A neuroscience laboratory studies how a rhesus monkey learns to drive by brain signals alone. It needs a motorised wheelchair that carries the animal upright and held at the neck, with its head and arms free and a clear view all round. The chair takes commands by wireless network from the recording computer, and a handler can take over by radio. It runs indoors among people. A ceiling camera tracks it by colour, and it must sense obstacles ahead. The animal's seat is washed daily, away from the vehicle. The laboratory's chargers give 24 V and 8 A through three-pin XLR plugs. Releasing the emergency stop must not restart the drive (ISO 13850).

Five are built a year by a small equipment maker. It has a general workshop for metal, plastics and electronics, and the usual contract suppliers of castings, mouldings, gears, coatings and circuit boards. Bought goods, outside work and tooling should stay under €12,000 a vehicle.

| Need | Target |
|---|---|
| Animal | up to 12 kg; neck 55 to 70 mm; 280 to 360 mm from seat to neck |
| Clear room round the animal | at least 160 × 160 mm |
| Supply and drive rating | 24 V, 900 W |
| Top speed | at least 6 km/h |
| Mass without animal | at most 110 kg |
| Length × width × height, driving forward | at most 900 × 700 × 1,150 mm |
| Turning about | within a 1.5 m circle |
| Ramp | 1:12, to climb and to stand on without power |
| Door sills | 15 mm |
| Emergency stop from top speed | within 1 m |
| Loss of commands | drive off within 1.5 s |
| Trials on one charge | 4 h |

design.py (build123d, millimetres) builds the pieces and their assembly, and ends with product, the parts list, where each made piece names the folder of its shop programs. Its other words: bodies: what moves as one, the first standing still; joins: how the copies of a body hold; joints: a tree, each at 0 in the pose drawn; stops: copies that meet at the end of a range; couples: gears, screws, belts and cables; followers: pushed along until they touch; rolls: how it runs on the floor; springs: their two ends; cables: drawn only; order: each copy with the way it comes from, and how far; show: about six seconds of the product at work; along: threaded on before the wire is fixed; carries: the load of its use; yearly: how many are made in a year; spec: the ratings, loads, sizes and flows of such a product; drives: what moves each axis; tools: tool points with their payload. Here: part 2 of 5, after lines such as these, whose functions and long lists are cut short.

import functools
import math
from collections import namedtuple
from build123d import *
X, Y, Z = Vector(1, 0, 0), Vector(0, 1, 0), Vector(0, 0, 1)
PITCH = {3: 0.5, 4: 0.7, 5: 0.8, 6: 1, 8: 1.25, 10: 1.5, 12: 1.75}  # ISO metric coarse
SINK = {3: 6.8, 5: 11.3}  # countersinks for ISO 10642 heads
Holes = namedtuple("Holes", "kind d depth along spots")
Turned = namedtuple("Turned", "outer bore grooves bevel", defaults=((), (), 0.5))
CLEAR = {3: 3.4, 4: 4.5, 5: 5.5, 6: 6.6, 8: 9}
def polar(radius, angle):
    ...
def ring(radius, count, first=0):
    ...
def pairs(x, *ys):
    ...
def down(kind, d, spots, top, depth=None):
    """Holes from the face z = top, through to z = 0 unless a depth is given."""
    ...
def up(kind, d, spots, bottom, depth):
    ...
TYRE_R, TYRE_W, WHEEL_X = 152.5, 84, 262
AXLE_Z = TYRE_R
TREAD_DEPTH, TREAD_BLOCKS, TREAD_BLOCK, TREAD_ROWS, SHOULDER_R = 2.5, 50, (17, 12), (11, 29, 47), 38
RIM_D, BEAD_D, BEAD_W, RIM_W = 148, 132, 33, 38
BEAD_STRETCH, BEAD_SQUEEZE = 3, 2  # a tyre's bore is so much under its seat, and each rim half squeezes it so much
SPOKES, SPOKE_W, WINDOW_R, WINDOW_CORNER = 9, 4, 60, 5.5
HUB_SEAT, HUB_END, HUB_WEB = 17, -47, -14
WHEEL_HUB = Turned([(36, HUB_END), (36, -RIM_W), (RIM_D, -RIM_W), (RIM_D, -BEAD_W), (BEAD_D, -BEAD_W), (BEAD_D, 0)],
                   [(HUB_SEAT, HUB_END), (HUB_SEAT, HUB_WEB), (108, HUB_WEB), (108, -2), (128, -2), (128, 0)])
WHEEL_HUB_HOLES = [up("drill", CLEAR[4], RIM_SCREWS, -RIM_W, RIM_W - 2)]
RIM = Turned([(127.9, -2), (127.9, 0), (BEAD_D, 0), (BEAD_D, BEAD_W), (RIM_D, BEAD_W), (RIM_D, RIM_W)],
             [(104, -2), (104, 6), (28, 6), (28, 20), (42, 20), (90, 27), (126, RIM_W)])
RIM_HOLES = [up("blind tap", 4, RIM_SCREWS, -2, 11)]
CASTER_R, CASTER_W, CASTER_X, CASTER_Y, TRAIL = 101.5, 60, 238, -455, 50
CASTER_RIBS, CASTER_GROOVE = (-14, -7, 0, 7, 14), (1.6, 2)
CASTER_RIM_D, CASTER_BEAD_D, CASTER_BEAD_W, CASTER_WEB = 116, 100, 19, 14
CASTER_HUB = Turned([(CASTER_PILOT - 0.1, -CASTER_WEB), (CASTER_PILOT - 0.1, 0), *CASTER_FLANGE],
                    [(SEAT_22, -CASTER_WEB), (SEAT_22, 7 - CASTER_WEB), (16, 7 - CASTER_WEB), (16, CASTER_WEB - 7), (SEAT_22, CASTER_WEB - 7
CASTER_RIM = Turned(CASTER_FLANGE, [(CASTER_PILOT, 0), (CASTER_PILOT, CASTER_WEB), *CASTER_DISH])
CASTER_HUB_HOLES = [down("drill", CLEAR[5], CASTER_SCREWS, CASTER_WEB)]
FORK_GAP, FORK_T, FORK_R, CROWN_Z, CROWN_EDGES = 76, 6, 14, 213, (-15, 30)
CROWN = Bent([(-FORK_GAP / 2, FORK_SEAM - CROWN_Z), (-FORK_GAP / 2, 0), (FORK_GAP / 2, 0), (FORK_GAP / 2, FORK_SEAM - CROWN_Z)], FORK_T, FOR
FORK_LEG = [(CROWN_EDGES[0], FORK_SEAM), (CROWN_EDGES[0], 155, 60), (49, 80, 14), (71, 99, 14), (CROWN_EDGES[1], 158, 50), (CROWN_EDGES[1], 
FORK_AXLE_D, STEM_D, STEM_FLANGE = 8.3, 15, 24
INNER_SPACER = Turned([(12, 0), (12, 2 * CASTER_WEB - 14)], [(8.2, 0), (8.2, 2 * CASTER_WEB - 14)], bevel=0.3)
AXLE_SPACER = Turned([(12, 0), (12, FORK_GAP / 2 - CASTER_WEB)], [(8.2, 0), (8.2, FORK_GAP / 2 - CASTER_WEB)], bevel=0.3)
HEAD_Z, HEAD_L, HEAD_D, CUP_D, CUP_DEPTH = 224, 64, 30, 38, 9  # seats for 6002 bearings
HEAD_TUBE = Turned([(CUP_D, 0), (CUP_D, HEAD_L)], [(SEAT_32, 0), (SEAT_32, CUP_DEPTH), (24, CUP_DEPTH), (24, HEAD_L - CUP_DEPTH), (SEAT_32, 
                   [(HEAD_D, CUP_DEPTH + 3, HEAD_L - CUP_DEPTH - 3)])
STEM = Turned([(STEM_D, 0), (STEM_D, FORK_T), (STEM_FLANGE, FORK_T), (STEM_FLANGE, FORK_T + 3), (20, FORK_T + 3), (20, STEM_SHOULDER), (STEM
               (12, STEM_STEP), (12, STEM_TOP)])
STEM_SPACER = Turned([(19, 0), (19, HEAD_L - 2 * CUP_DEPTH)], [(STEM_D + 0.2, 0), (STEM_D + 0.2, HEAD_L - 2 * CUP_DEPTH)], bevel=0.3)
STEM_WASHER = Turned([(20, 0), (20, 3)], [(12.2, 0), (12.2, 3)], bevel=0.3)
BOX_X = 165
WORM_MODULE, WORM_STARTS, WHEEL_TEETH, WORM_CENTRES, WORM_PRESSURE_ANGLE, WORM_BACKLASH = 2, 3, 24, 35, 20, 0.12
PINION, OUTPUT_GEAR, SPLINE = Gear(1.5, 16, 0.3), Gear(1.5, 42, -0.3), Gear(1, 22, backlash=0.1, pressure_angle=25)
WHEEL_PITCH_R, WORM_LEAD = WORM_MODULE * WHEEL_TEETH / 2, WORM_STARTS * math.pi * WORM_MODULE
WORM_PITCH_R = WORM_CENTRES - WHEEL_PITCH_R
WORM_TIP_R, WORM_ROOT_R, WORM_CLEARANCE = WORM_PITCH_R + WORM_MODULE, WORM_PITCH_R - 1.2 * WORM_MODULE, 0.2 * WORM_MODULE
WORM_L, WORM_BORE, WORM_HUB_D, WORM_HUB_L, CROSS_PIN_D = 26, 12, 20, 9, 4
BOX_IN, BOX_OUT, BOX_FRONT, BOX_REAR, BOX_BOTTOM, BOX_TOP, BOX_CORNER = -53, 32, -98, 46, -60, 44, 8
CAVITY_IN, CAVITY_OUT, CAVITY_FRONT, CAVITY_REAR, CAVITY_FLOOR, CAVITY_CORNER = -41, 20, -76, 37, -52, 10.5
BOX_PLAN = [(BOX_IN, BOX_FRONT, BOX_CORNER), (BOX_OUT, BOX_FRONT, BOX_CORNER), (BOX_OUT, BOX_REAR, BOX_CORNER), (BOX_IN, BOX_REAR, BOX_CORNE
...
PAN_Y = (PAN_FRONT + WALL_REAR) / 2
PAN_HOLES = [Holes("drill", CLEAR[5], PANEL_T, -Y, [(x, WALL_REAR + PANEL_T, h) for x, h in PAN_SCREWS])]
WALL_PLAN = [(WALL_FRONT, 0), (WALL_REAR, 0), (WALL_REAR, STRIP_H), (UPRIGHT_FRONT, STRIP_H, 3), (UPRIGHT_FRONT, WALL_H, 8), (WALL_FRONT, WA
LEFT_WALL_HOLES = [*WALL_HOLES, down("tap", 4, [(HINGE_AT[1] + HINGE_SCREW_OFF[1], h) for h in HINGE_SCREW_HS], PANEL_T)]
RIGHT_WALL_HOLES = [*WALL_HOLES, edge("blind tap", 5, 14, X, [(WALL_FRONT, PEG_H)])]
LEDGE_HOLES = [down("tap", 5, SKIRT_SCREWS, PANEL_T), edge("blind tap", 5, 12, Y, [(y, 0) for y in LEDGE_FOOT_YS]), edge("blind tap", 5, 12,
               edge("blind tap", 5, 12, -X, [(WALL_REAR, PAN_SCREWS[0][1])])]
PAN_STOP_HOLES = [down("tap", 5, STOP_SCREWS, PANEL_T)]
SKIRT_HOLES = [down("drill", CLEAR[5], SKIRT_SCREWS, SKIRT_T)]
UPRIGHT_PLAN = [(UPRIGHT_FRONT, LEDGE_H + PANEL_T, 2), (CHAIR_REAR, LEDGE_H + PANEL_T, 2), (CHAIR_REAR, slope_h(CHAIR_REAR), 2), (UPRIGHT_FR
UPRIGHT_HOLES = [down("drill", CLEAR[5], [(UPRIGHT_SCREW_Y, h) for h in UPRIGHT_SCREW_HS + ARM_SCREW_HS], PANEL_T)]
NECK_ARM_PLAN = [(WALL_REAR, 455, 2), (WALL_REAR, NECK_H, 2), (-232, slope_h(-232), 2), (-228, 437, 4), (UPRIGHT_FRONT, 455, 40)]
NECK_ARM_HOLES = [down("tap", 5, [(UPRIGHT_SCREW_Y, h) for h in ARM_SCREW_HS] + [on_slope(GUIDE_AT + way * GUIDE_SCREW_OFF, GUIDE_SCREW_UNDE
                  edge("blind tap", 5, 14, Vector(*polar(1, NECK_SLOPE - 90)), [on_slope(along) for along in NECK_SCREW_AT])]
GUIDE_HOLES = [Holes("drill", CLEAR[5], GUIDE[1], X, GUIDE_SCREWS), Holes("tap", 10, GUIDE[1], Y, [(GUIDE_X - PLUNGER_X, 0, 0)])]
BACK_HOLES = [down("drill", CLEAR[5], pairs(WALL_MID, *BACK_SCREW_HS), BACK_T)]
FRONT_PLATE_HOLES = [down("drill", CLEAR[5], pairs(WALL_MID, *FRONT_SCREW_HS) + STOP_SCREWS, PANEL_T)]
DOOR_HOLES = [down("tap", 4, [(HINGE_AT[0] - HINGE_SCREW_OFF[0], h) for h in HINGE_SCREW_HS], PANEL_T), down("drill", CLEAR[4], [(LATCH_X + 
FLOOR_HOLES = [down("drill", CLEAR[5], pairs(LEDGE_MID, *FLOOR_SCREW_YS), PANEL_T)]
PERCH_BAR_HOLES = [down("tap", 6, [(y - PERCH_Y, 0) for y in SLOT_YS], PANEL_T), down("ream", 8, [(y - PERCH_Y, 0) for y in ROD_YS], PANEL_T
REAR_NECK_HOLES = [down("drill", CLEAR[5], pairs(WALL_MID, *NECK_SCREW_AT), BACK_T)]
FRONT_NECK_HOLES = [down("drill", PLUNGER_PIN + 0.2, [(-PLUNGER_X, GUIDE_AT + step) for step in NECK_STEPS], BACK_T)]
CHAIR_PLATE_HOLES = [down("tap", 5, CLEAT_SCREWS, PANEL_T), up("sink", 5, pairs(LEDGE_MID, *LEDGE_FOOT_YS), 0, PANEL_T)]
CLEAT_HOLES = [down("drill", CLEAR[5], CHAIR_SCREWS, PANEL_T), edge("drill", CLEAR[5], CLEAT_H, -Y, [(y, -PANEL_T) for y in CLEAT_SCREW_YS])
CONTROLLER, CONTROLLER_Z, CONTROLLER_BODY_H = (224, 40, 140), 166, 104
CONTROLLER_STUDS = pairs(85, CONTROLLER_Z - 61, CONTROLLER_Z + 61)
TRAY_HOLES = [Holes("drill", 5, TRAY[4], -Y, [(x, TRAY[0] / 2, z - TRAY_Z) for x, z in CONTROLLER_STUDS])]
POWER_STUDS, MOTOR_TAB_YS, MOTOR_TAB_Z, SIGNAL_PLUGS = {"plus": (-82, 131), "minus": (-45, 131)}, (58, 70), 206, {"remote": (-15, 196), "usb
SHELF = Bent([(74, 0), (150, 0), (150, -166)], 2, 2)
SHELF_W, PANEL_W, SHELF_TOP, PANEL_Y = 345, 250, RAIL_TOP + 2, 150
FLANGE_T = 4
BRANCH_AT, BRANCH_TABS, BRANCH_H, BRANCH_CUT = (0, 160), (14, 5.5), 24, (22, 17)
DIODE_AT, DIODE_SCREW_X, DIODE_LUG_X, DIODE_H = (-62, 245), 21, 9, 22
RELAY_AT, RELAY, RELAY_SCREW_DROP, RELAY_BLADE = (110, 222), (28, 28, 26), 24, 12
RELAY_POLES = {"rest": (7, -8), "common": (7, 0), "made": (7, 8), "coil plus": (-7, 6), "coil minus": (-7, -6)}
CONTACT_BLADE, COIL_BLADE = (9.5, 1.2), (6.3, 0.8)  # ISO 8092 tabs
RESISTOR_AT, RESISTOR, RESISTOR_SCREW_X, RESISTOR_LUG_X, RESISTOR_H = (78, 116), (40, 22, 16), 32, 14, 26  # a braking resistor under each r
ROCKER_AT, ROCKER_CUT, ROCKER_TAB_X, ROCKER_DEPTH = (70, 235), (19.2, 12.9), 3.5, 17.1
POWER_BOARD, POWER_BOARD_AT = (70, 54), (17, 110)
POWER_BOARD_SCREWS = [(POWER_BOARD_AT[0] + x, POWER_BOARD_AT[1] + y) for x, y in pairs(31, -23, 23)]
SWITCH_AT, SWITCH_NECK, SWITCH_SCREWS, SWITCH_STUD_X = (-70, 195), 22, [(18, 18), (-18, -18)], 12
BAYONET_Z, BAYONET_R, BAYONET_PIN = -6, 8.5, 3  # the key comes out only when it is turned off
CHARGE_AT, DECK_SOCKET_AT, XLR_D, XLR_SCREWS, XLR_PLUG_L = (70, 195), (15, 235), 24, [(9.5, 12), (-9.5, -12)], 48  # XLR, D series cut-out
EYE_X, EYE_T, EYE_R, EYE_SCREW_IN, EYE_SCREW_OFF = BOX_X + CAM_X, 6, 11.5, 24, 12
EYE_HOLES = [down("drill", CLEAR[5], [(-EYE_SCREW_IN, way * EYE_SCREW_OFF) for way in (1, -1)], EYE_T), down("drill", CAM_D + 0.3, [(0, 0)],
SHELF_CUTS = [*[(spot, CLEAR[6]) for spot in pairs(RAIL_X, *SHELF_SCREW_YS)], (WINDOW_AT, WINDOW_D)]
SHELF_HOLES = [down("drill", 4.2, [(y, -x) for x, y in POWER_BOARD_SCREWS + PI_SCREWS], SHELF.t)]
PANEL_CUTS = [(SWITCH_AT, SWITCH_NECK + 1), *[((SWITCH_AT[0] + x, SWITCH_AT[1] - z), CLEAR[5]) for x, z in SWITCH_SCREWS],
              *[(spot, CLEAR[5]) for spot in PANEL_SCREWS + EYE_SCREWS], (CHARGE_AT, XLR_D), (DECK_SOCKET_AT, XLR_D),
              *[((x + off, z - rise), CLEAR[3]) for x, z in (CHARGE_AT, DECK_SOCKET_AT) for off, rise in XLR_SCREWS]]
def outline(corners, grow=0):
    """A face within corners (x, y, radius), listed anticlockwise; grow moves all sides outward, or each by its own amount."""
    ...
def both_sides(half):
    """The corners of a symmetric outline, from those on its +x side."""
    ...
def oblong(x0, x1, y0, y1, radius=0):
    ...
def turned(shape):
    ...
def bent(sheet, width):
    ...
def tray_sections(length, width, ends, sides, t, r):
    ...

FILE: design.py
def tray(sizes, holes):
    """A floor with four walls folded up; the corners stay open by a relief."""
    across, lengthwise = tray_sections(*sizes)
    relief = 2 * (across.r + across.t) + 3
    with BuildPart() as box:
        add(bent(across, sizes[0] - relief))
        add(bent(lengthwise, sizes[1] - relief), rotation=(0, 0, 90))
        drill(holes)
    return box.part


def drill(groups):
    """Cuts groups of holes in the piece that is being built."""
    hanging = dict(align=(Align.CENTER, Align.CENTER, Align.MAX), mode=Mode.SUBTRACT)
    for kind, d, depth, along, spots in groups:
        with Locations(*[Plane(spot, z_dir=-along) for spot in spots]):
            Cylinder((CLEAR[d] if kind == "sink" else d) / 2, depth, **hanging)
            if kind == "blind tap":
                Cylinder((d - PITCH[d]) / 2, depth + 3 * PITCH[d], **hanging)
            if kind == "blind ream":
                Cylinder(round(d - 0.2, 1) / 2, depth + 0.5, **hanging)
            if kind == "sink":
                Cone(CLEAR[d] / 2, SINK[d] / 2, (SINK[d] - CLEAR[d]) / 2, **hanging)


def plate(face, thickness, holes=()):
    with BuildPart() as flat:
        extrude(face, amount=thickness, dir=Z)
        drill(holes)
    return flat.part


def box_tube(start, end, holes=(), size=(TUBE, TUBE, TUBE_WALL), mitres=(0, 0)):
    """A hollow section along z; its mitres lean about y."""
    width, height, wall = size
    with BuildPart() as tube:
        with BuildSketch(Plane.XY.offset(start - width)):
            RectangleRounded(width, height, wall + 1)
            RectangleRounded(width - 2 * wall, height - 2 * wall, 1, mode=Mode.SUBTRACT)
        extrude(amount=end - start + 2 * width)
        for z, mitre, keep in zip((start, end), mitres, (Keep.TOP, Keep.BOTTOM)):
            split(bisect_by=Plane((0, 0, z), z_dir=(-math.tan(math.radians(mitre)), 0, 1)), keep=keep)
        drill(holes)
    return tube.part


def round_tube(d, wall, length):
    with BuildPart() as tube:
        with BuildSketch():
            Circle(d / 2)
            Circle(d / 2 - wall, mode=Mode.SUBTRACT)
        extrude(amount=length)
    return tube.part


def drilled(shape, holes):
    """A turned piece with holes."""
    with BuildPart() as piece:
        add(turned(shape))
        drill(holes)
    return piece.part


def toothed(count, radii, half_angle):
    """A face with a tooth on +x, whose flanks stand half_angle(radius) degrees from its middle."""
    edges, root, tip = [], radii[0], radii[-1]
    for k in range(count):
        middle, step = 360 * k / count, 360 / count
        rising, falling = ([Vector(polar(r, middle + side * half_angle(r))) for r in radii[::-side]] for side in (-1, 1))
        edges += [Edge.make_spline(rising), Edge.make_three_point_arc(rising[-1], polar(tip, middle), falling[0]), Edge.make_spline(falling),
                  Edge.make_three_point_arc(falling[-1], polar(root, middle + step / 2), polar(root, middle + step - half_angle(root)))]
    return Face(Wire(edges))


def pitch_radius(gear):
    return gear.module * gear.teeth / 2 / math.cos(math.radians(gear.helix))


def involute(gear, root=None, tip=None):
    """The cross-section of an involute gear."""
    normal, pitch = math.radians(gear.pressure_angle), pitch_radius(gear)
    across = math.atan(math.tan(normal) / math.cos(math.radians(gear.helix)))
    root, tip = root or pitch - gear.module * (1.25 - gear.shift), tip or pitch + gear.module * (1 + gear.shift)
    at_base = (math.pi / 2 + 2 * gear.shift * math.tan(normal)) / gear.teeth - gear.backlash / 2 / pitch + math.tan(across) - across

    def half_angle(radius):
        angle = math.acos(min(pitch * math.cos(across) / radius, 1))
        return math.degrees(at_base - math.tan(angle) + angle)

    return toothed(gear.teeth, [root + (tip - root) * k / 5 for k in range(6)], half_angle)


def under_teeth(shape, gear):
    """A gear's blank, cut down to below the roots where the teeth will stand."""
    core = 2 * pitch_radius(gear) - gear.module * (2.5 - 2 * gear.shift) - 0.2
    return turned(shape._replace(outer=[(core, c[1], 0) if len(c) > 2 else c for c in shape.outer]))


def keyseat(shaft_d, middle, length):
    """The room for a round-ended key, on the +x side of a shaft."""
    with BuildPart() as seat:
        with BuildSketch(Plane.YZ.offset(shaft_d / 2 - KEY_SUNK)):
            with Locations((0, middle)):
                SlotOverall(length, KEY_W, rotation=90)
        extrude(amount=KEY_W)
    return seat.part


def hexagon_face(flats):
    """Its flats look along x."""
    return outline(ring(flats / math.sqrt(3), 6, 30))


def round_a_hexagon(flats):
    """What the mill takes off round a hexagon."""
    return oblong(-flats, flats, -flats, flats) - hexagon_face(flats)


def keyway(bore_d):
    return oblong(0, bore_d / 2 + KEY_PROUD, -KEY_W / 2, KEY_W / 2)


# ---------------------------------------------------------------- frame
def make_side_rail():
    return box_tube(0, RAIL_REAR - RAIL_FRONT, RAIL_HOLES, mitres=(0, -ARM_ANGLE / 2))


def make_caster_arm():
    with BuildPart() as arm:
        add(box_tube(0, ARM_CUT, ARM_HOLES, mitres=(ARM_ANGLE / 2, 0)))
        with Locations((0, 0, ARM_L)):
            Cylinder(HEAD_D / 2, 2 * TUBE, rotation=(90, 0, 0), mode=Mode.SUBTRACT)
    return arm.part


def make_head_tube():
    return turned(HEAD_TUBE)


def make_cross_tube():
    return box_tube(0, CROSS_L, CROSS_HOLES)


def make_seat_bridge():
    return box_tube(0, CROSS_L, BRIDGE_HOLES, (BRIDGE_W, TUBE, TUBE_WALL))


def make_seat_socket():
    return drilled(SOCKET, SOCKET_HOLES)


def make_gearbox_post():
    return box_tube(0, POST_L)


def make_gearbox_plate():
    with BuildPart() as mount:
        with BuildSketch():
            add(outline(BOX_PLAN, [0, 5, 3, 3]))
            with Locations(*MOUNT_BOLTS):
                Circle(CLEAR[8] / 2, mode=Mode.SUBTRACT)
            with Locations(*LID_SCREWS):
                Circle(5, mode=Mode.SUBTRACT)
            with Locations(*[(RAIL_X - BOX_X, y) for y in POST_YS]):
                Circle(MOUNT_T / 2, mode=Mode.SUBTRACT)
        extrude(amount=MOUNT_T)
    return mount.part


def make_battery_tray():
    return tray(TRAY, TRAY_HOLES)


def make_battery_divider():
    return bent(DIVIDER, DIVIDER_L)


def make_hold_down():
    with BuildPart() as clamp:
        add(bent(HOLD_DOWN, HOLD_DOWN_W))
        drill([down("drill", CLEAR[5], [(-TUBE / 2, side * HOLD_SCREW_X) for side in (1, -1)], HOLD_DOWN.t)])
    return clamp.part


def shroud_post_blank(length):
    return Turned([(SHROUD_POST_D, 0), (SHROUD_POST_D, length)])


def shroud_post(length):
    with BuildPart() as post:
        add(turned(shroud_post_blank(length)))
        drill([down("blind tap", 6, [(0, 0)], length, SHROUD_POST_THREAD)])
    return post.part


def make_front_shroud_post():
    return shroud_post(FRONT_POST_L)


def make_rear_shroud_post():
    return shroud_post(REAR_POST_L)


def make_anti_tip_arm():
    return box_tube(-TIP_ARM_L, TIP_REACH, TIP_ARM_HOLES, mitres=(0, TIP_ANGLE))


def make_anti_tip_wheel():
    return turned(TIP_WHEEL)


def make_anti_tip_sleeve():
    return turned(TIP_SLEEVE)


def make_footrest_post():
    return box_tube(0, RAIL_UNDER - TRAY_Z, FOOT_POST_HOLES)


def make_footrest_socket():
    return box_tube(0, FOOT_Z[1] - FOOT_Z[0], FOOT_SOCKET_HOLES)


def make_footrest_bar():
    return box_tube(0, FOOT_Y - TUBE / 2 - FOOT_BAR_END)


def make_footrest_strut():
    return box_tube(0, FOOT_SPAN - TUBE)


def make_footrest_cheek():
    with BuildPart() as cheek:
        with BuildSketch():
            add(oblong(-CHEEK_OVER, FOOT_SPAN + CHEEK_OVER, *[z - CHEEK_BOLT_Z for z in CHEEK_Z], 8))
            with Locations((0, 0), *[(FOOT_SPAN, z - CHEEK_BOLT_Z) for z in POST_BOLT_ZS]):
                Circle(8.5 / 2, mode=Mode.SUBTRACT)
        extrude(amount=CHEEK_T)
    return cheek.part


# ---------------------------------------------------------------- casters
def make_fork_crown():
    with BuildPart() as crown:
        with Locations((0, sum(CROWN_EDGES) / 2)):
            add(bent(CROWN, CROWN_EDGES[1] - CROWN_EDGES[0]))
        Hole(STEM_D / 2 + 0.1)
    return crown.part


def make_fork_leg():
    return plate(outline(FORK_LEG), FORK_T, [down("drill", FORK_AXLE_D, [(TRAIL, CASTER_R)], FORK_T)])


def make_stem():
    return turned(STEM)


def make_stem_spacer():
    return turned(STEM_SPACER)


def make_stem_washer():
    return turned(STEM_WASHER)


def make_caster_hub():
    return drilled(CASTER_HUB, CASTER_HUB_HOLES)


def make_caster_rim():
    return drilled(CASTER_RIM, CASTER_HUB_HOLES)


def make_inner_spacer():
    return turned(INNER_SPACER)


def make_axle_spacer():
    return turned(AXLE_SPACER)


def tyre_section(bead_d, rim_d, bead_w, radius, width, shoulder):
    side = [((bead_d - BEAD_STRETCH) / 2, bead_w + BEAD_SQUEEZE, 0), (rim_d / 2, bead_w + BEAD_SQUEEZE, 0), (rim_d / 2 + width / 8, width / 2, 8), (radius, width / 2, shoulder)]
    return outline([(r, -w, corner) for r, w, corner in side] + side[::-1])


def make_caster_tyre():
    shoulder = CASTER_W / 2 - 4
    with BuildPart() as tyre:
        with BuildSketch(Plane.XZ):
            add(tyre_section(CASTER_BEAD_D, CASTER_RIM_D, CASTER_BEAD_W, CASTER_R, CASTER_W, shoulder))
            for w in CASTER_RIBS:
                crown = CASTER_R - shoulder + math.sqrt(shoulder ** 2 - max(abs(w) - 4, 0) ** 2)
                add(oblong(crown - CASTER_GROOVE[1], CASTER_R + 1, w - CASTER_GROOVE[0] / 2, w + CASTER_GROOVE[0] / 2), mode=Mode.SUBTRACT)
        revolve(axis=Axis.Z)
    return tyre.part


# ---------------------------------------------------------------- drive wheels
def make_drive_tyre():
    carcass, (length, width) = TYRE_R - TREAD_DEPTH, TREAD_BLOCK
    crown = TYRE_W / 2 - SHOULDER_R
    seats = [Plane((carcass, 0, 0), x_dir=Y, z_dir=X).location]
    for row, angle in enumerate(TREAD_ROWS, 1):
        for side in (1, -1):
            out = Vector(polar(1, angle)[0], 0, side * polar(1, angle)[1])
            seats.append(Rot(0, 0, row * 180 / TREAD_BLOCKS) * Plane(Vector(carcass - SHOULDER_R, 0, side * crown) + out * SHOULDER_R, x_dir=Y, z_dir=out).location)
    with BuildPart() as block:
        with BuildSketch(Plane.XY.offset(-2)):
            Polygon((length / 2, -width / 4), (length / 2, width / 4), (0, width / 2), (-length / 2, width / 4), (-length / 2, -width / 4), (0, -width / 2))
        extrude(amount=TREAD_DEPTH + 2, taper=14)
    with BuildPart() as tyre:
        with BuildSketch(Plane.XZ):
            add(tyre_section(BEAD_D, RIM_D, BEAD_W, carcass, TYRE_W, SHOULDER_R))
            with Locations(*[(r, side * TYRE_W / 2) for r in (104, 110) for side in (1, -1)]):
                Circle(0.8)
        revolve(axis=Axis.Z)
        with Locations(*[Rot(0, 0, 360 * k / TREAD_BLOCKS) * seat for k in range(TREAD_BLOCKS) for seat in seats]):
            add(block.part)
    return tyre.part


def make_wheel_hub():
    with BuildPart() as hub:
        add(turned(WHEEL_HUB))
        extrude(keyway(HUB_SEAT), amount=-HUB_END, dir=-Z, mode=Mode.SUBTRACT)
        drill(WHEEL_HUB_HOLES)
    return hub.part


def make_hub_collar():
    return turned(HUB_COLLAR)


def rim_window():
    """The opening between two spokes, about +x."""
    with BuildSketch() as window:
        apex = Vector(SPOKE_W / 2 / math.sin(math.pi / SPOKES), 0)
        Polygon(apex, apex + Vector(polar(RIM_D, -180 / SPOKES)), apex + Vector(polar(RIM_D, 180 / SPOKES)), align=None)
        Circle(WINDOW_R, mode=Mode.INTERSECT)
        fillet(window.vertices(), WINDOW_CORNER)
    return window.sketch


def make_rim():
    with BuildPart() as rim:
        add(turned(RIM))
        with BuildSketch():
            with PolarLocations(0, SPOKES, start_angle=180 / SPOKES):
                add(rim_window())
        extrude(amount=RIM_W + 1, both=True, mode=Mode.SUBTRACT)
        drill(RIM_HOLES)
    return rim.part


# ---------------------------------------------------------------- gearbox
def housing(side):
    with BuildPart() as case:
        with BuildSketch(Plane.XY.offset(BOX_BOTTOM)):
            add(outline(BOX_PLAN))
        extrude(amount=BOX_TOP - BOX_BOTTOM)
        with BuildSketch(Plane.XY.offset(CAVITY_FLOOR)):
            add(outline(CAVITY_PLAN))
        extrude(amount=BOX_TOP - CAVITY_FLOOR, mode=Mode.SUBTRACT)
        mouths = [(Plane((x, y, 0), z_dir=out), d, BOX_OUT - BOX_IN) for y, d in BOX_SEATS for x, out in ((BOX_IN, -X), (BOX_OUT, X))]
        for mouth, d, depth in [*mouths, (Plane((0, BOX_FRONT, -WORM_CENTRES), z_dir=-Y), INPUT_D, INPUT_DEPTH), (Plane((CAM_X, BOX_REAR, 0), z_dir=Y), CAM_BORE, CAM_BORE_DEPTH)]:
            with Locations(mouth):
                CounterSinkHole(d / 2, d / 2 + LEAD_IN, depth, 90)
        drill(HOUSING_HOLES)
        if side < 0:
            mirror(about=Plane.YZ, mode=Mode.REPLACE)
    return case.part


def make_left_housing():
    return housing(1)


def make_right_housing():
    return housing(-1)


def cover_holes(thickness):
    return [down("drill", CLEAR[5], COVER_SCREWS, thickness)]


def bearing_cover(thickness, pockets):
    """Its top face lies on the housing."""
    with BuildPart() as cover:
        add(plate(outline(COVER_PLAN), thickness, cover_holes(thickness)))
        for y, d, depth in pockets:
            with Locations((y, 0, thickness)):
                Hole(d / 2, depth)
    return cover.part


def make_inner_cover():
    return bearing_cover(INNER_COVER_T, INNER_COVER_POCKETS)


def make_outer_cover():
    return bearing_cover(OUTER_COVER_T, OUTER_COVER_POCKETS)


def make_cover_gasket():
    return plate(outline(COVER_PLAN), COVER_GASKET_T, [*cover_holes(COVER_GASKET_T), *[down("drill", round(d) + 0.5, [(y, 0)], COVER_GASKET_T) for y, d in BOX_SEATS]])


def make_lid():
    return plate(outline(BOX_PLAN), LID_T, LID_HOLES)


def make_lid_gasket():
    with BuildPart() as gasket:
        with BuildSketch():
            add(outline(BOX_PLAN))
            add(outline(CAVITY_PLAN), mode=Mode.SUBTRACT)
        extrude(amount=GASKET_T)
        drill(LID_HOLES)
    return gasket.part

def make_output_shaft():
    with BuildPart() as shaft:
        add(under_teeth(OUTPUT_SHAFT, SPLINE))
        with BuildSketch(Plane.XY.offset(CAVITY_IN)):
            add(involute(SPLINE))
        extrude(amount=CAVITY_OUT - CAVITY_IN)
        with BuildSketch(Plane.XZ):
            (tip, start, _), (land, end, _) = OUTPUT_SHAFT.outer[3:5]
            Polygon((tip / 2 + 1, start - SPLINE_LEAD_IN), (tip / 2 + 1, end + 1), (land / 2, end + 1), (land / 2, end), align=None)
        revolve(axis=Axis.Z, mode=Mode.SUBTRACT)
        add(keyseat(HUB_SEAT, *HUB_KEY), mode=Mode.SUBTRACT)
    return shaft.part


def spline_bore():
    """Involute spline, module 1, 22 teeth, 25 degrees, with play to slide."""
    return involute(SPLINE._replace(backlash=-SPLINE_PLAY), GEAR_BLANK.bore[0][0] / 2 - 0.05, pitch_radius(SPLINE) + SPLINE.module + SPLINE_PLAY)


def make_output_gear():
    with BuildPart() as gear:
        with BuildSketch(Plane.XY.offset(GEAR_FACES[0])):
            add(involute(OUTPUT_GEAR))
            Circle(20, mode=Mode.SUBTRACT)
        extrude(amount=GEAR_FACES[1] - GEAR_FACES[0])
        add(under_teeth(GEAR_BLANK, OUTPUT_GEAR))
        extrude(spline_bore(), amount=-CAVITY_IN, dir=-Z, mode=Mode.SUBTRACT)
    return gear.part


def make_pinion_shaft():
    with BuildPart() as shaft:
        add(under_teeth(PINION_SHAFT, PINION))
        with BuildSketch(Plane.XY.offset(PINION_FACES[0])):
            add(involute(PINION))
        extrude(amount=PINION_FACES[1] - PINION_FACES[0])
        add(keyseat(WHEEL_SEAT, *WHEEL_KEY), mode=Mode.SUBTRACT)
    return shaft.part


def thread_width(radius):
    """The thickness of the worm's thread, along its axis."""
    return math.pi * WORM_MODULE / 2 - 2 * (radius - WORM_PITCH_R) * math.tan(math.radians(WORM_PRESSURE_ANGLE))


def wheel_gap(z):
    """A section through the wheel's tooth gap on +x: all that a hob of the worm's shape sweeps there as the two turn together."""
    hob_r = WORM_TIP_R + WORM_CLEARANCE
    root = WORM_CENTRES - math.sqrt(hob_r ** 2 - z ** 2) + 0.01

    def flank(radius, side):
        swept, most = [], math.acos((root - 0.005) / radius)
        for angle in (most * k / 50 for k in range(-50, 51)):
            height = WORM_CENTRES - radius * math.cos(angle)
            thread = side * thread_width(math.hypot(z, height)) / 2 + WORM_LEAD * math.atan2(z, height) / math.tau
            swept.append(side * (angle + (thread - radius * math.sin(angle)) / WHEEL_PITCH_R))
        return Vector(*polar(radius, side * math.degrees(max(swept))), z)

    rising, falling = ([flank(root + 2.5 * WORM_MODULE * k / 6, side) for k in range(7)][::-side] for side in (-1, 1))
    return Wire([Edge.make_spline(rising), Edge.make_line(rising[-1], falling[0]), Edge.make_spline(falling), Edge.make_line(falling[-1], rising[0])])


def make_worm_wheel():
    gap = Solid.make_loft([wheel_gap((WHEEL_FACES[1] + 0.3) * k / 3) for k in range(-3, 4)])
    with BuildPart() as wheel:
        add(turned(WHEEL_BLANK))
        Torus(WORM_CENTRES, WORM_ROOT_R + WORM_CLEARANCE, mode=Mode.SUBTRACT)
        with PolarLocations(0, WHEEL_TEETH):
            add(gap, mode=Mode.SUBTRACT)
        extrude(keyway(WHEEL_SEAT), amount=WHEEL_END, both=True, mode=Mode.SUBTRACT)
    return wheel.part


def make_wheel_spacer():
    return turned(WHEEL_SPACER)


def make_worm():
    threads = toothed(WORM_STARTS, [WORM_ROOT_R + (WORM_TIP_R - WORM_ROOT_R) * k / 5 for k in range(6)], lambda radius: 180 * (thread_width(radius) - WORM_BACKLASH) / WORM_LEAD)
    with BuildPart() as worm:
        add(Solid.extrude_linear_with_rotation(Pos(0, 0, -WORM_L / 2) * threads, (0, 0, 0), Z * WORM_L, 360 * WORM_L / WORM_LEAD))
        add(turned(Turned([(WORM_HUB_D, WORM_START), (WORM_HUB_D, -WORM_L / 2, 0)])))
        Hole(WORM_BORE / 2)
        drill([Holes("drill", CROSS_PIN_D, WORM_HUB_D, -X, [(WORM_HUB_D / 2, 0, WORM_PIN_AT)])])
    return worm.part


def make_worm_shaft():
    with BuildPart() as shaft:
        add(drilled(WORM_SHAFT, WORM_SHAFT_HOLES))
        with BuildSketch(Plane.XY.offset(COUPLING_AT[0])):
            add(oblong(COUPLING_FLAT, 10, -10, 10))
        extrude(amount=WORM_END, mode=Mode.SUBTRACT)
    return shaft.part


def make_motor_bell():
    with BuildPart() as bell:
        add(turned(BELL))
        drill(BELL_HOLES)
    return bell.part


def make_cam_shaft():
    with BuildPart() as shaft:
        add(drilled(CAM_SHAFT, CAM_SHAFT_HOLES))
        with BuildSketch(Plane.XY.offset(LEVER_Y)):
            Rectangle(2 * CAM_D, 2 * CAM_D)
            Rectangle(LEVER_FLATS, 2 * CAM_D, mode=Mode.SUBTRACT)
        extrude(amount=CAM_END - LEVER_Y, mode=Mode.SUBTRACT)
    return shaft.part


def make_cam_plate():
    """Keeps the cam in its bore; the cam's cross pin stops on its two slopes."""
    inner, outer, lower = CAM_PLATE_EDGES
    peak, slope = -CROSS_PIN_D / 2 / polar(1, CAM_PAST)[0], math.tan(math.radians(CAM_PAST))
    with BuildPart() as keeper:
        with BuildSketch():
            add(outline([(inner, lower, 4), (outer, lower, 4), (outer, peak - outer * slope, 1), (0, peak), (inner, peak + inner * slope, 1)]))
            Circle(CAM_D / 2 + 0.3, mode=Mode.SUBTRACT)
        extrude(amount=CAM_PLATE_T)
        drill([down("drill", CLEAR[5], CAM_PLATE_SCREWS, CAM_PLATE_T)])
    return keeper.part


def make_cam_eye():
    back, half = -EYE_SCREW_IN - 8, EYE_SCREW_OFF + 8
    return plate(outline([(back, -half, 5), (-EYE_R, -half, 5), (EYE_R, -EYE_R, 8), (EYE_R, EYE_R, 8), (-EYE_R, half, 5), (back, half, 5)]), EYE_T, EYE_HOLES)


def d_hole(d, flat):
    with BuildSketch() as hole:
        Circle(d / 2)
        add(oblong(flat, d, -d, d), mode=Mode.SUBTRACT)
    return hole.sketch


def make_freewheel_lever():
    with BuildPart() as lever:
        add(bent(LEVER, LEVER_W))
        with BuildSketch():
            Circle(LEVER_HUB_R)
        extrude(amount=LEVER.t)
        with BuildSketch():
            Circle(LEVER_SEAT / 2 + 0.05)
            Rectangle(2 * LEVER_SEAT, LEVER_FLATS + 0.1, mode=Mode.INTERSECT)
        extrude(amount=LEVER.t, mode=Mode.SUBTRACT)
    return lever.part


def make_clutch_spring():
    return round_tube(SPRING_D, SPRING_WIRE, SPRING_FITTED)


def make_motor_cover():
    """Covers the parking brake, whose socket looks up through a notch."""
    d, height, wall, edge_r = MOTOR_COVER
    with BuildPart() as cover:
        with BuildSketch(Plane.XZ):
            add(outline([(d / 2 - wall, MOTOR_COVER_PLAY), (d / 2, MOTOR_COVER_PLAY), (d / 2, height, edge_r), (0, height), (0, height - wall), (d / 2 - wall, height - wall, edge_r - wall)]))
        revolve(axis=Axis.Z)
        with BuildSketch(Plane.XY.offset(BRAKE_H)):
            with Locations(*MOTOR_COVER_SCREWS):
                Circle(5)
        extrude(amount=height - BRAKE_H - 1)
        with BuildSketch():
            Rectangle(BRAKE_SOCKET_W + 2 * MOTOR_COVER_PLAY, d, align=(Align.CENTER, Align.MIN))
        extrude(amount=BRAKE_SOCKET_H + MOTOR_COVER_PLAY, mode=Mode.SUBTRACT)
        drill([down("drill", CLEAR[4], MOTOR_COVER_SCREWS, height)])
    return cover.part


# ---------------------------------------------------------------- shroud
def fender(inset):
    """The left mudguard as a solid drum, with the run-off that leaves its lip."""
    lip = FENDER_R - FENDER_SKIRT
    section = [(130, 0), (360, 0), (360, lip), (FENDER_X + 6, lip, LIP_R), (FENDER_X, FENDER_R - 2, FENDER_EDGE_R), (130, FENDER_R + 4)]
    with BuildPart() as drum:
        with BuildSketch(Plane.XY.offset(AXLE_Z).rotated((26, 0, 0))):
            add(outline(section, [0, 0, -inset, -inset, -inset, 0]))
        revolve(axis=Axis((0, 0, AXLE_Z), (1, 0, 0)), revolution_arc=146)
    return drum.part.rotate(Axis((FENDER_X, 0, 0), (0, 0, 1)), FENDER_YAW)


@functools.cache
def shroud_form(inset):
    """The shroud as a solid lump on its run-off, inset from the outer skin."""
    plan, draft = both_sides(SHROUD_PLAN), math.tan(math.radians(SHROUD_DRAFT))
    with BuildPart() as form:
        for z, lean in NOSE_LEAN:
            grow = [(PLAN_Z - z) * draft - inset] * len(plan)
            grow[0] = grow[-1] = grow[0] - lean * (1 + inset / 200)
            with BuildSketch(Plane.XY.offset(z)):
                add(outline(plan, grow))
        loft()
        with BuildSketch(Plane.YZ):
            with BuildLine():
                flat = Line((-600, SHROUD_TOP - inset), (CROWN_Y, SHROUD_TOP - inset))
                crown = TangentArc(flat @ 1, (220, TAIL_TOP - inset), tangent=(1, 0))
                Polyline(crown @ 1, (220, 420), (-600, 420), flat @ 0)
            make_face()
        extrude(amount=400, both=True, mode=Mode.SUBTRACT)
        tops = form.faces().filter_by(lambda f: f.normal_at().Z > 0.9)
        fillet([e for e in tops.edges() if sum(e in f.edges() for f in tops) == 1], SHROUD_EDGE_R - inset)

        with BuildPart(mode=Mode.PRIVATE) as well:
            with BuildSketch(Plane.XY.offset(WELL_Z - inset)):
                add(outline(both_sides(WELL_PLAN), inset * math.tan(math.radians(45 - WELL_SLOPE / 2))))
            extrude(amount=22, taper=-WELL_SLOPE)
            fillet(well.edges().group_by(Axis.Z)[0].filter_by(lambda e: e.center().Y > WELL_PLAN[0][1] + 10), WELL_R + inset)
        before = form.part
        add(well.part, mode=Mode.SUBTRACT)
        fillet(new_edges(before, well.part, combined=form.part), WELL_R - inset)

        with BuildPart(mode=Mode.PRIVATE) as hump:
            with BuildSketch(Plane.XY.offset(HUMP_TOP - inset)):
                with Locations((0, HUMP_Y)):
                    shrink = inset * math.tan(math.radians(45 - HUMP_DRAFT / 2))
                    RectangleRounded(HUMP[0] - 2 * shrink, HUMP[1] - 2 * shrink, HUMP[2] - shrink)
            extrude(amount=-40, taper=-HUMP_DRAFT)
            fillet(hump.edges().group_by(Axis.Z)[-1], HUMP_R - inset)
        before = form.part
        add(hump.part)
        fillet(new_edges(before, hump.part, combined=form.part), HUMP_FOOT_R + inset)

        guards = [fender(inset), fender(inset).mirror(Plane.YZ)]
        before = form.part
        add(guards)
        roots = new_edges(before, *guards, combined=form.part)
        fillet(roots.filter_by(lambda e: math.hypot(e.center().Y, e.center().Z - AXLE_Z) > FENDER_R - 15), FENDER_BLEND + inset)

        with BuildPart(mode=Mode.PRIVATE) as run_off:
            with BuildSketch(Plane.YZ):
                add(outline([(-600, 150), (260, 150), *SKIRT_LINE], [0, 0] + [-inset] * (len(SKIRT_LINE) - 1) + [0]))
            extrude(amount=335, both=True)
            with Locations((0, -500, NOSE_BOTTOM + NOSE_R)):
                Cylinder(NOSE_R + inset, 260, rotation=(90, 0, 0), mode=Mode.SUBTRACT)
            fillet(run_off.edges().filter_by(lambda e: 100 < abs(e.center().X) < 200 and e.center().Y < -371 and e.center().Z > 290), NOSE_BLEND - inset)
        before = form.part
        add(run_off.part)
        feet = new_edges(before, run_off.part, combined=form.part)
        fillet(feet.filter_by(lambda e: e.center().Z > 185 and abs(e.center().X) < 334), LIP_R + inset)
    return form.part


def make_shroud():
    with BuildPart() as shroud:
        add(shroud_form(0))
        with BuildSketch(Plane.XY.offset(170)):
            add(outline(both_sides(SHROUD_TRIM)))
        extrude(amount=250, mode=Mode.INTERSECT)
        add(shroud_form(SHROUD_WALL), mode=Mode.SUBTRACT)
        drill(SHROUD_HOLES)
    return shroud.part


def make_marker():
    return plate(oblong(-MARKER[0] / 2, MARKER[0] / 2, -MARKER[1] / 2, MARKER[1] / 2, 3), MARKER[2])


# ---------------------------------------------------------------- deck
def make_seat_post():
    return drilled(SEAT_POST, SEAT_POST_HOLES)


def make_seat_plate():
    return plate(outline(both_sides(SEAT_PLATE_PLAN)), SEAT_PLATE_T, SEAT_PLATE_HOLES)


def make_post_pin():
    with BuildPart() as pin:
        add(turned(POST_PIN))
        with BuildSketch(Plane.XY.offset(-PIN_HEAD_L)):
            add(round_a_hexagon(PIN_HEX))
        extrude(amount=PIN_HEX_L, mode=Mode.SUBTRACT)
    return pin.part


def make_deck():
    with BuildPart() as deck:
        with BuildSketch():
            add(oblong(-DECK_W / 2, DECK_W / 2, DECK_FRONT, DECK_REAR, 5))
            with Locations(DECK_GROMMET):
                Circle(GROMMET_D / 2, mode=Mode.SUBTRACT)
        extrude(amount=DECK_T)
        drill(DECK_HOLES)
    return deck.part


def make_under_strip():
    return plate(oblong(-STRIP_W / 2, STRIP_W / 2, UNDER_STRIP_FRONT, STRIP_REAR, 2), DECK_T, UNDER_STRIP_HOLES)


def make_over_strip():
    return plate(oblong(-STRIP_W / 2, STRIP_W / 2, OVER_STRIP_FRONT, STRIP_REAR, 2), DECK_T, OVER_STRIP_HOLES)


def make_rack_post():
    return plate(oblong(-RACK_POST / 2, RACK_POST / 2, -RACK_POST / 2, RACK_POST / 2), RACK_H, RACK_POST_HOLES)


def make_rack_bar():
    return plate(oblong(-RACK_BAR[0] / 2 - 2, RACK_BAR[0] / 2 + 2, -RACK_BAR[1] / 2, RACK_BAR[1] / 2, 3), DECK_T, RACK_BAR_HOLES)


def make_scanner_plate():
    width, length, thickness = SCANNER_PLATE
    return plate(oblong(-width / 2, width / 2, SCANNER_PLATE_Y - length / 2, SCANNER_PLATE_Y + length / 2, 4), thickness, SCANNER_PLATE_HOLES)


def make_hood():
    with BuildPart() as hood:
        add(bent(HOOD, HOOD_W))
        drill([down("drill", CLEAR[4], [(HOOD_Y - y, x) for x, y in HOOD_SCREWS], HOOD.t)])
    return hood.part


def make_hood_peak():
    return plate(outline(both_sides([(HOOD_W / 2, -PEAK_LAP), (HOOD_W / 2, PEAK_L - PEAK_LAP, HOOD_CORNER)])), HOOD.t)


def board(size, middle, screws, leads=()):
    with BuildPart() as card:
        with BuildSketch():
            RectangleRounded(*size, 2)
        extrude(amount=BOARD_T)
        drill([down("drill", d, [(x - middle[0], y - middle[1]) for x, y in spots], BOARD_T) for d, spots in ((2.7, screws), (0.9, leads)) if spots])
    return card.part


def make_lamp_board():
    return board(LAMP_BOARD, LAMP_BOARD_AT, LAMP_BOARD_SCREWS, [(x + side * 1.27, LAMP_Y) for x in LAMP_XS for side in (1, -1)])


def make_power_board():
    return board(POWER_BOARD, POWER_BOARD_AT, POWER_BOARD_SCREWS)


def make_shelf():
    """Its x runs toward the vehicle's rear."""
    with BuildPart() as shelf:
        add(bent(SHELF, PANEL_W))
        extrude(oblong(SHELF.path[0][0], RAIL_REAR, -SHELF_W / 2, SHELF_W / 2, 4), amount=SHELF.t, dir=Z)
        drill([down("drill", d, [(y, -x)], SHELF.t) for (x, y), d in SHELF_CUTS] + SHELF_HOLES)
        drill([Holes("drill", d, SHELF.t, X, [(PANEL_Y, -x, z - RAIL_TOP)]) for (x, z), d in PANEL_CUTS])
        for (x, z), cut in ((ROCKER_AT, ROCKER_CUT), (BRANCH_AT, BRANCH_CUT)):
            with Locations((PANEL_Y, -x, z - RAIL_TOP)):
                Box(3 * SHELF.t, *cut, mode=Mode.SUBTRACT)
    return shelf.part


# ---------------------------------------------------------------- primate chair
def make_bearer():
    return box_tube(0, BEARER_REAR - BEARER_FRONT, BEARER_HOLES, BEARER)


def make_chair_cleat():
    return plate(oblong(*CLEAT_YS, -PANEL_T - CLEAT_H, -PANEL_T, 2), PANEL_T, CLEAT_HOLES)


def make_chair_plate():
    return plate(oblong(-CHAIR_PLATE[0] / 2, CHAIR_PLATE[0] / 2, *CHAIR_PLATE[1:], 5), PANEL_T, CHAIR_PLATE_HOLES)


def make_ledge():
    return plate(oblong(WALL_FRONT, WALL_REAR, 0, LEDGE_H, 1), PANEL_T, LEDGE_HOLES)


def side_wall(holes):
    with BuildPart() as wall:
        with BuildSketch():
            add(outline(WALL_PLAN))
            with Locations(*[(y, sum(SLOT_HS) / 2) for y in SLOT_YS]):
                SlotCenterToCenter(SLOT_HS[1] - SLOT_HS[0], SLOT_W, rotation=90, mode=Mode.SUBTRACT)
        extrude(amount=PANEL_T)
        drill(holes)
    return wall.part


def make_left_wall():
    return side_wall(LEFT_WALL_HOLES)


def make_right_wall():
    with BuildPart() as wall:
        add(side_wall(RIGHT_WALL_HOLES))
        with BuildSketch(Plane.XY.offset(PANEL_T)):
            add(oblong(*STRIKE))
        extrude(amount=-STRIKE_DEPTH, mode=Mode.SUBTRACT)
    return wall.part


def make_skirt_plate():
    return plate(oblong(CHAIR_FRONT, CHAIR_REAR, 0, SKIRT_H, 1), SKIRT_T, SKIRT_HOLES)


def make_upright():
    return plate(outline(UPRIGHT_PLAN), PANEL_T, UPRIGHT_HOLES)


def make_neck_arm():
    return plate(outline(NECK_ARM_PLAN), PANEL_T, NECK_ARM_HOLES)


def make_back_wall():
    return plate(oblong(-WALL_OUT + 0.2, WALL_OUT - 0.2, PAN_H + 2, NECK_H - 1, 2), BACK_T, BACK_HOLES)


def make_front_plate():
    return plate(oblong(-WALL_OUT + 0.2, WALL_OUT - 0.2, 0.5, LEDGE_H - 0.5, 1), PANEL_T, FRONT_PLATE_HOLES)


def make_waste_pan():
    with BuildPart() as pan:
        add(plate(outline(both_sides(PAN_PLAN)), PAN_H, PAN_HOLES))
        with BuildSketch(Plane.XY.offset(PAN_WALL)):
            add(oblong(*PAN_HOLLOW))
        extrude(amount=PAN_H, mode=Mode.SUBTRACT)
        extrude(oblong(*PULL_SLOT), amount=PAN_H, mode=Mode.SUBTRACT)
    return pan.part


def make_pan_stop():
    """Lies behind the front plate, and carries the front of the floor grid"""
    return plate(oblong(PANEL_T + 0.5 - WALL_X, WALL_X - PANEL_T - 0.5, 0, LEDGE_H, 1), PANEL_T, PAN_STOP_HOLES)


def make_floor_grid():
    count, pitch, length, width = FLOOR_SLOTS
    with BuildPart() as grid:
        with BuildSketch():
            add(oblong(-WALL_X + 0.2, WALL_X - 0.2, CHAIR_FRONT, WALL_REAR - 1, 2))
            with Locations((0, PAN_Y)), GridLocations(0, pitch, 1, count):
                SlotOverall(length, width, mode=Mode.SUBTRACT)
        extrude(amount=PANEL_T)
        drill(FLOOR_HOLES)
    return grid.part


def make_door():
    with BuildPart() as door:
        with BuildSketch():
            add(oblong(DOOR_EDGE, WALL_OUT, *DOOR_HS, 3))
            with Locations((-WALL_MID, PEG_H)):
                SlotOverall(*PEG_SLOT, rotation=90, mode=Mode.SUBTRACT)
        extrude(amount=PANEL_T)
        drill([*DOOR_HOLES, down("drill", LATCH_BARREL + 0.5, [(LATCH_X, LOCK_H)], PANEL_T)])
    return door.part

def make_perch_bar():
    return plate(oblong(-PERCH_BAR[0] / 2, PERCH_BAR[0] / 2, -PERCH_BAR[1] / 2, PERCH_BAR[1] / 2, 4), PANEL_T, PERCH_BAR_HOLES)


def make_perch_rod():
    return turned(PERCH_ROD)


def neck_plan(width, end):
    """One half of the yoke, from where the two meet to its end."""
    with BuildSketch() as shape:
        add(oblong(-width / 2, width / 2, *sorted((end, NECK_AT)), 6))
        with Locations((0, NECK_AT + math.copysign(NECK_D - NECK_SHUT, NECK_AT - end) / 2)):
            Circle(NECK_D / 2, mode=Mode.SUBTRACT)
        fillet([v for v in shape.vertices() if abs(v.X) < NECK_D and abs(v.Y - NECK_AT) < 1], 6)
    return shape.face()


def neck_plate(plan, holes):
    with BuildPart() as half:
        extrude(plan, amount=BACK_T, dir=Z)
        fillet(half.faces().filter_by(Plane.XY).edges(), NECK_EDGE_R)
        drill(holes)
    return half.part


def rear_neck_plan():
    return neck_plan(NECK_W, NECK_ENDS[0])


def front_neck_plan():
    return neck_plan(2 * (WALL_OUT - GUIDE_PLAY), NECK_ENDS[1])


def make_rear_neck_plate():
    return neck_plate(rear_neck_plan(), REAR_NECK_HOLES)


def make_front_neck_plate():
    return neck_plate(front_neck_plan(), FRONT_NECK_HOLES)


def make_neck_guide():
    leg, wall = GUIDE
    with BuildPart() as guide:
        with BuildSketch():
            Polygon((0, 0), (leg, 0), (leg, wall), (wall, wall), (wall, leg), (0, leg), align=None)
        extrude(amount=GUIDE_L / 2, both=True)
        drill(GUIDE_HOLES)
    return guide.part


# ---------------------------------------------------------------- bought units
STANDING = (Align.CENTER, Align.CENTER, Align.MIN)
HANGING = (Align.CENTER, Align.CENTER, Align.MAX)


def make_motor_stator():
    with BuildPart() as stator:
        add(turned(Turned([(MOTOR_SPIGOT - 0.05, -2), (MOTOR_SPIGOT - 0.05, 0), (MOTOR_D, 0), (MOTOR_D, MOTOR_TUBE_L)], [(12.1, -2), (12.1, 10), (67, 10), (67, MOTOR_TUBE_L)])))
        drill([down("drill", CLEAR[5], TIE_BOLTS, MOTOR_TUBE_L)])
    return stator.part


def make_motor_brush_end():
    brushes, pilot_d, pilot_end = MOTOR_TUBE_L + 14, BRAKE_BORE - 0.1, MOTOR_L + BRAKE_PILOT_L
    with BuildPart() as end:
        add(turned(Turned([(MOTOR_D, MOTOR_TUBE_L), (MOTOR_D, MOTOR_L)], [(60, MOTOR_TUBE_L), (60, MOTOR_L - 10), (12.1, MOTOR_L - 10), (12.1, MOTOR_L, 0)], bevel=1.5)))
        add(turned(Turned([(pilot_d, MOTOR_L, 0), (pilot_d, pilot_end)], [(12.1, MOTOR_L, 0), (12.1, pilot_end)])))
        with Locations(*[Plane((side * (MOTOR_D / 2 - 2), 0, brushes), z_dir=X * side) for side in (1, -1)]):
            Cylinder(9, 4, align=STANDING)
        with Locations((0, MOTOR_D / 2, brushes)):
            Box(24, 6, 14)
        drill(BRUSH_END_HOLES)
    return end.part


def make_motor_rotor():
    tip, shoulder = WORM_END + 1 - MOTOR_FACE, COUPLING_AT[1] + COUPLING_PLAY - MOTOR_FACE
    with BuildPart() as rotor:
        add(turned(Turned([(10, tip), (10, shoulder), (12, shoulder), (12, 14), (52, 14), (52, 22), (66, 22), (66, 74), (52, 74), (52, 84), (34, 84), (34, 104), (12, 104), (12, MOTOR_L + BRAKE_STUB)])))
        with BuildSketch(Plane.XY.offset(shoulder)):
            add(oblong(COUPLING_FLAT, 10, -10, 10))
        extrude(amount=tip, mode=Mode.SUBTRACT)
        with BuildSketch(Plane.XY.offset(MOTOR_L + BRAKE_PILOT_L)):
            add(oblong(BRAKE_FLAT, 10, -10, 10))
        extrude(amount=BRAKE_STUB, mode=Mode.SUBTRACT)
    return rotor.part


def make_parking_brake():
    """Friction plate, armature, springs and coil are drawn as one"""
    with BuildPart() as brake:
        add(turned(BRAKE))
        with BuildSketch():
            add(oblong(-BRAKE_SOCKET_W / 2, BRAKE_SOCKET_W / 2, BRAKE_D / 2 - 1, BRAKE_SOCKET_R))
        extrude(amount=BRAKE_SOCKET_H)
        drill(BRAKE_HOLES)
    return brake.part


def make_brake_disc():
    with BuildPart() as disc:
        with Locations((0, 0, BRAKE_DISC_AT)):
            Cylinder(BRAKE_DISC_D / 2, BRAKE_DISC_T, align=STANDING)
            Cylinder(BRAKE_HUB_D / 2, BRAKE_STUB - BRAKE_DISC_AT, align=STANDING)
        extrude(d_hole(12.04, BRAKE_FLAT + 0.02), amount=BRAKE_STUB, mode=Mode.SUBTRACT)
        chamfer(disc.faces().sort_by(Axis.Z)[0].inner_wires()[0].edges(), 0.5)
    return disc.part


def make_coupling():
    with BuildPart() as coupling:
        Cylinder(16, COUPLING_AT[1] - COUPLING_AT[0], align=STANDING)
        extrude(d_hole(10, COUPLING_FLAT), amount=COUPLING_AT[1], mode=Mode.SUBTRACT)
    return coupling.part


def make_shaft_seal(bore, outside, width):
    with BuildPart() as seal:
        with BuildSketch(Plane.XZ):
            Polygon((bore / 2, 1), (bore / 2 + 1.5, 1), (bore / 2 + 1.5, width - 1.5), (outside / 2 - 1.5, width - 1.5), (outside / 2 - 1.5, 0), (outside / 2, 0),
                    (outside / 2, width), (bore / 2 + 0.6, width), (bore / 2, 2), align=None)
        revolve(axis=Axis.Z)
    return seal.part


def make_key(length):
    with BuildPart() as key:
        with BuildSketch(Plane.YZ):
            SlotOverall(length, KEY_W, rotation=90)
        extrude(amount=KEY_W)
    return key.part


def make_battery():
    with BuildPart() as battery:
        Box(*BATTERY, align=STANDING)
        fillet(battery.edges(), 3)
        with Locations(*[(x, y, BATTERY[2]) for x, y in pairs(*TERMINAL_AT)]):
            Cylinder(8, 4, align=STANDING)
            Cylinder(5, TERMINAL_H, align=STANDING)
    return battery.part


def make_controller():
    width, depth, height = CONTROLLER
    from_back = (Align.CENTER, Align.MIN, Align.CENTER)
    with BuildPart() as controller:
        Box(width, 4, height, align=from_back)
        Box(width, depth, CONTROLLER_BODY_H, align=from_back)
        with Locations(*[Plane((x, depth, z - CONTROLLER_Z), z_dir=Y) for x, z in POWER_STUDS.values()]):
            Cylinder(3, 12, align=STANDING)
        with Locations(*[(x, depth, z - CONTROLLER_Z) for x, z in SIGNAL_PLUGS.values()]):
            Box(20, 14, 10, align=from_back)
        with Locations(*[(x, y - TRAY_REAR, MOTOR_TAB_Z - CONTROLLER_Z) for x, y in pairs(width / 2, *MOTOR_TAB_YS)]):
            Box(12, 7, 7)
        drill([Holes("drill", CLEAR[5], 4, Y, [(x, 0, z - CONTROLLER_Z) for x, z in CONTROLLER_STUDS])])
    return controller.part


def make_fuse():
    """With its cover on; a lead enters on either side."""
    with BuildPart() as fuse:
        Box(*FUSE, align=STANDING)
        fillet(fuse.edges().group_by(Axis.Z)[-1], 3)
        Box(2 * FUSE_SCREW_X + 12, FUSE[1], FLANGE_T, align=STANDING)
        drill([down("drill", CLEAR[5], pairs(FUSE_SCREW_X, 0), FLANGE_T)])
    return fuse.part


def make_branch_fuses():
    """One feed tab and a tab for each way; the two fuses stand out through the panel."""
    across, apart = BRANCH_TABS
    with BuildPart() as holder:
        Box(2 * FUSE_SCREW_X + 12, 22, FLANGE_T, align=STANDING)
        Box(2 * across + 12, 18, 14, align=STANDING)
        with Locations((-across, 0), (across, apart), (across, -apart)):
            Box(6.3, 0.8, BRANCH_H, align=STANDING)
        with Locations((0, apart), (0, -apart)):
            Box(19, 5, 12, align=HANGING)
        drill([down("drill", CLEAR[5], pairs(FUSE_SCREW_X, 0), FLANGE_T)])
    return holder.part


def make_return_diode():
    with BuildPart() as diode:
        Box(2 * DIODE_SCREW_X + 12, 20, FLANGE_T, align=STANDING)
        Box(26, 20, 12, align=STANDING)
        with Locations(*pairs(DIODE_LUG_X, 0)):
            Box(1.2, 9.5, DIODE_H, align=STANDING)
        drill([down("drill", CLEAR[5], pairs(DIODE_SCREW_X, 0), FLANGE_T)])
    return diode.part


def make_precharge_resistor():
    """Its leads are cut to lie between the diode's lugs."""
    reach = DIODE_LUG_X - 0.6
    return turned(Turned([(1, -reach, 0), (1, -5.5), (4.5, -5.5), (4.5, 5.5), (1, 5.5), (1, reach, 0)]))


def make_stop_relay():
    with BuildPart() as relay:
        Box(*RELAY, align=STANDING)
        fillet(relay.edges().filter_by(Axis.Z), 2)
        with BuildSketch():
            add(oblong(-8, 8, -RELAY_SCREW_DROP - 8, 0, 4))
        extrude(amount=FLANGE_T)
        for pole, (x, y) in RELAY_POLES.items():
            with Locations((x, y, RELAY[2])):
                Box(*(COIL_BLADE if "coil" in pole else CONTACT_BLADE), RELAY_BLADE, align=STANDING)
        drill([down("drill", CLEAR[5], [(0, -RELAY_SCREW_DROP)], FLANGE_T)])
    return relay.part


def make_braking_resistor():
    with BuildPart() as resistor:
        Box(2 * RESISTOR_SCREW_X + 12, RESISTOR[1], FLANGE_T, align=STANDING)
        Box(*RESISTOR, align=STANDING)
        with Locations(*pairs(RESISTOR_LUG_X, 0)):
            Box(*CONTACT_BLADE, RESISTOR_H, align=STANDING)
        drill([down("drill", CLEAR[5], pairs(RESISTOR_SCREW_X, 0), FLANGE_T)])
    return resistor.part


def make_stop_box():
    with BuildPart() as box:
        Box(*STOP_BOX, align=STANDING)
        fillet(box.edges().filter_by(Axis.Z), 6)
        fillet(box.edges().group_by(Axis.Z)[-1], 2)
        Cylinder(14.5, STOP_BOX[2] + 10, align=STANDING)
        drill([up("tap", 4, STOP_BOX_SCREWS, 0, 8), down("drill", 20, [(0, 0)], STOP_BOX[2] + 10, 15 + STOP_STROKE)])
    return box.part


def make_stop_button():
    """Its origin lies on the top of the box."""
    under, radius = 10 + STOP_STROKE, STOP_HEAD_D / 2
    with BuildPart() as button:
        with BuildSketch(Plane.XZ):
            add(outline([(0, -5), (9.95, -5), (9.95, under), (radius, under, 1), (radius, under + 11, 7), (0, under + 14)]))
        revolve(axis=Axis.Z)
    return button.part


def make_logic_switch():
    with BuildPart() as switch:
        Box(21, 15, 2, align=STANDING)
        Box(19, 12.7, 11, align=HANGING)
        with Locations(*pairs(ROCKER_TAB_X, 0)):
            Box(0.8, 4.8, ROCKER_DEPTH, align=HANGING)
        with BuildSketch(Plane.XZ):
            Polygon((-7.9, 2), (8.3, 2), (8.3, 5.1), (-8.3, 3), align=None)
        extrude(amount=5, both=True)
    return switch.part


def make_foam_pad(size):
    """Drawn as squeezed, not at its free thickness"""
    with BuildPart() as pad:
        Box(*size, align=HANGING)
    return pad.part


def make_loom_clip():
    with BuildPart() as clip:
        Box(20, 20, 3, align=HANGING)
        with Locations(Plane((0, 0, -LOOM_DROP), z_dir=Y)):
            Cylinder(LOOM_D / 2 + 2, 8)
            Cylinder(LOOM_D / 2 + 0.1, 8, mode=Mode.SUBTRACT)
    return clip.part


def make_terminal_boot():
    return turned(TERMINAL_BOOT)


def make_cable_tie():
    """Round a rail and the leads beside it."""
    with BuildPart() as tie:
        with BuildSketch():
            RectangleRounded(TUBE + LEAD_D + 2.2, TUBE + 2, 3.5)
            RectangleRounded(TUBE + LEAD_D + 0.2, TUBE, 2.5, mode=Mode.SUBTRACT)
        extrude(amount=2.4, both=True)
        with Locations((0, TUBE / 2 + 2.5)):
            Box(7, 5, 7)
    return tie.part


def make_rivet_nut():
    """The fold that setting raises under the wall is left out"""
    return turned(Turned([(RIVET_NUT_D, -RIVET_NUT_L), (RIVET_NUT_D, 0)], [(5, -RIVET_NUT_L), (5, -4), (5.6, -4), (5.6, 0)], bevel=0.2))


def make_disconnect():
    with BuildPart() as switch:
        Box(50, 50, 28, align=HANGING)
        fillet(switch.edges().filter_by(Axis.Z), 6)
        Cylinder(SWITCH_NECK / 2, 14, align=STANDING)
        with Locations(*pairs(SWITCH_STUD_X, 0)):
            Cylinder(3, 42, align=HANGING)
        drill([down("tap", 5, SWITCH_SCREWS, 0, 12), down("drill", 12, [(0, 0)], 14, 24)])
        with Locations((0, 0, BAYONET_Z)):
            Cylinder(BAYONET_R + 0.3, BAYONET_PIN + 0.2, mode=Mode.SUBTRACT)
            Box(BAYONET_PIN + 0.6, BAYONET_R + 0.3, 24, align=(Align.CENTER, Align.MIN, Align.MIN), mode=Mode.SUBTRACT)
    return switch.part


def make_disconnect_key():
    with BuildPart() as key:
        with Locations((0, 0, -10)):
            Cylinder(5.95, 30, align=STANDING)
        with BuildSketch(Plane.YZ):
            with Locations((0, BAYONET_Z)):
                Circle(BAYONET_PIN / 2)
        extrude(amount=BAYONET_R)
        with BuildSketch(Plane.XY.offset(16)):
            SlotOverall(56, 13)
        extrude(amount=16, taper=5)
    return key.part


def make_xlr_socket(poles):
    pins = ring(5, poles, -90)
    with BuildPart() as socket:
        with BuildSketch():
            RectangleRounded(26, 31, 3)
        extrude(amount=-6)
        Cylinder(XLR_D / 2 - 0.2, 4, align=STANDING)
        Cylinder(9.5, 26, align=HANGING)
        with Locations(*pins):
            Cylinder(1.2, 32, align=HANGING)
        drill([down("tap", 3, XLR_SCREWS, 0, 6), down("drill", 16, [(0, 0)], 4, 8), down("drill", 2, pins, -4, 12)])
    return socket.part


def make_deck_plug():
    """Its contacts, key and latch are left out"""
    return turned(Turned([(16, -4), (16, 4), (19, 4), (19, XLR_PLUG_L - 14, 0), (11, XLR_PLUG_L, 0)]))
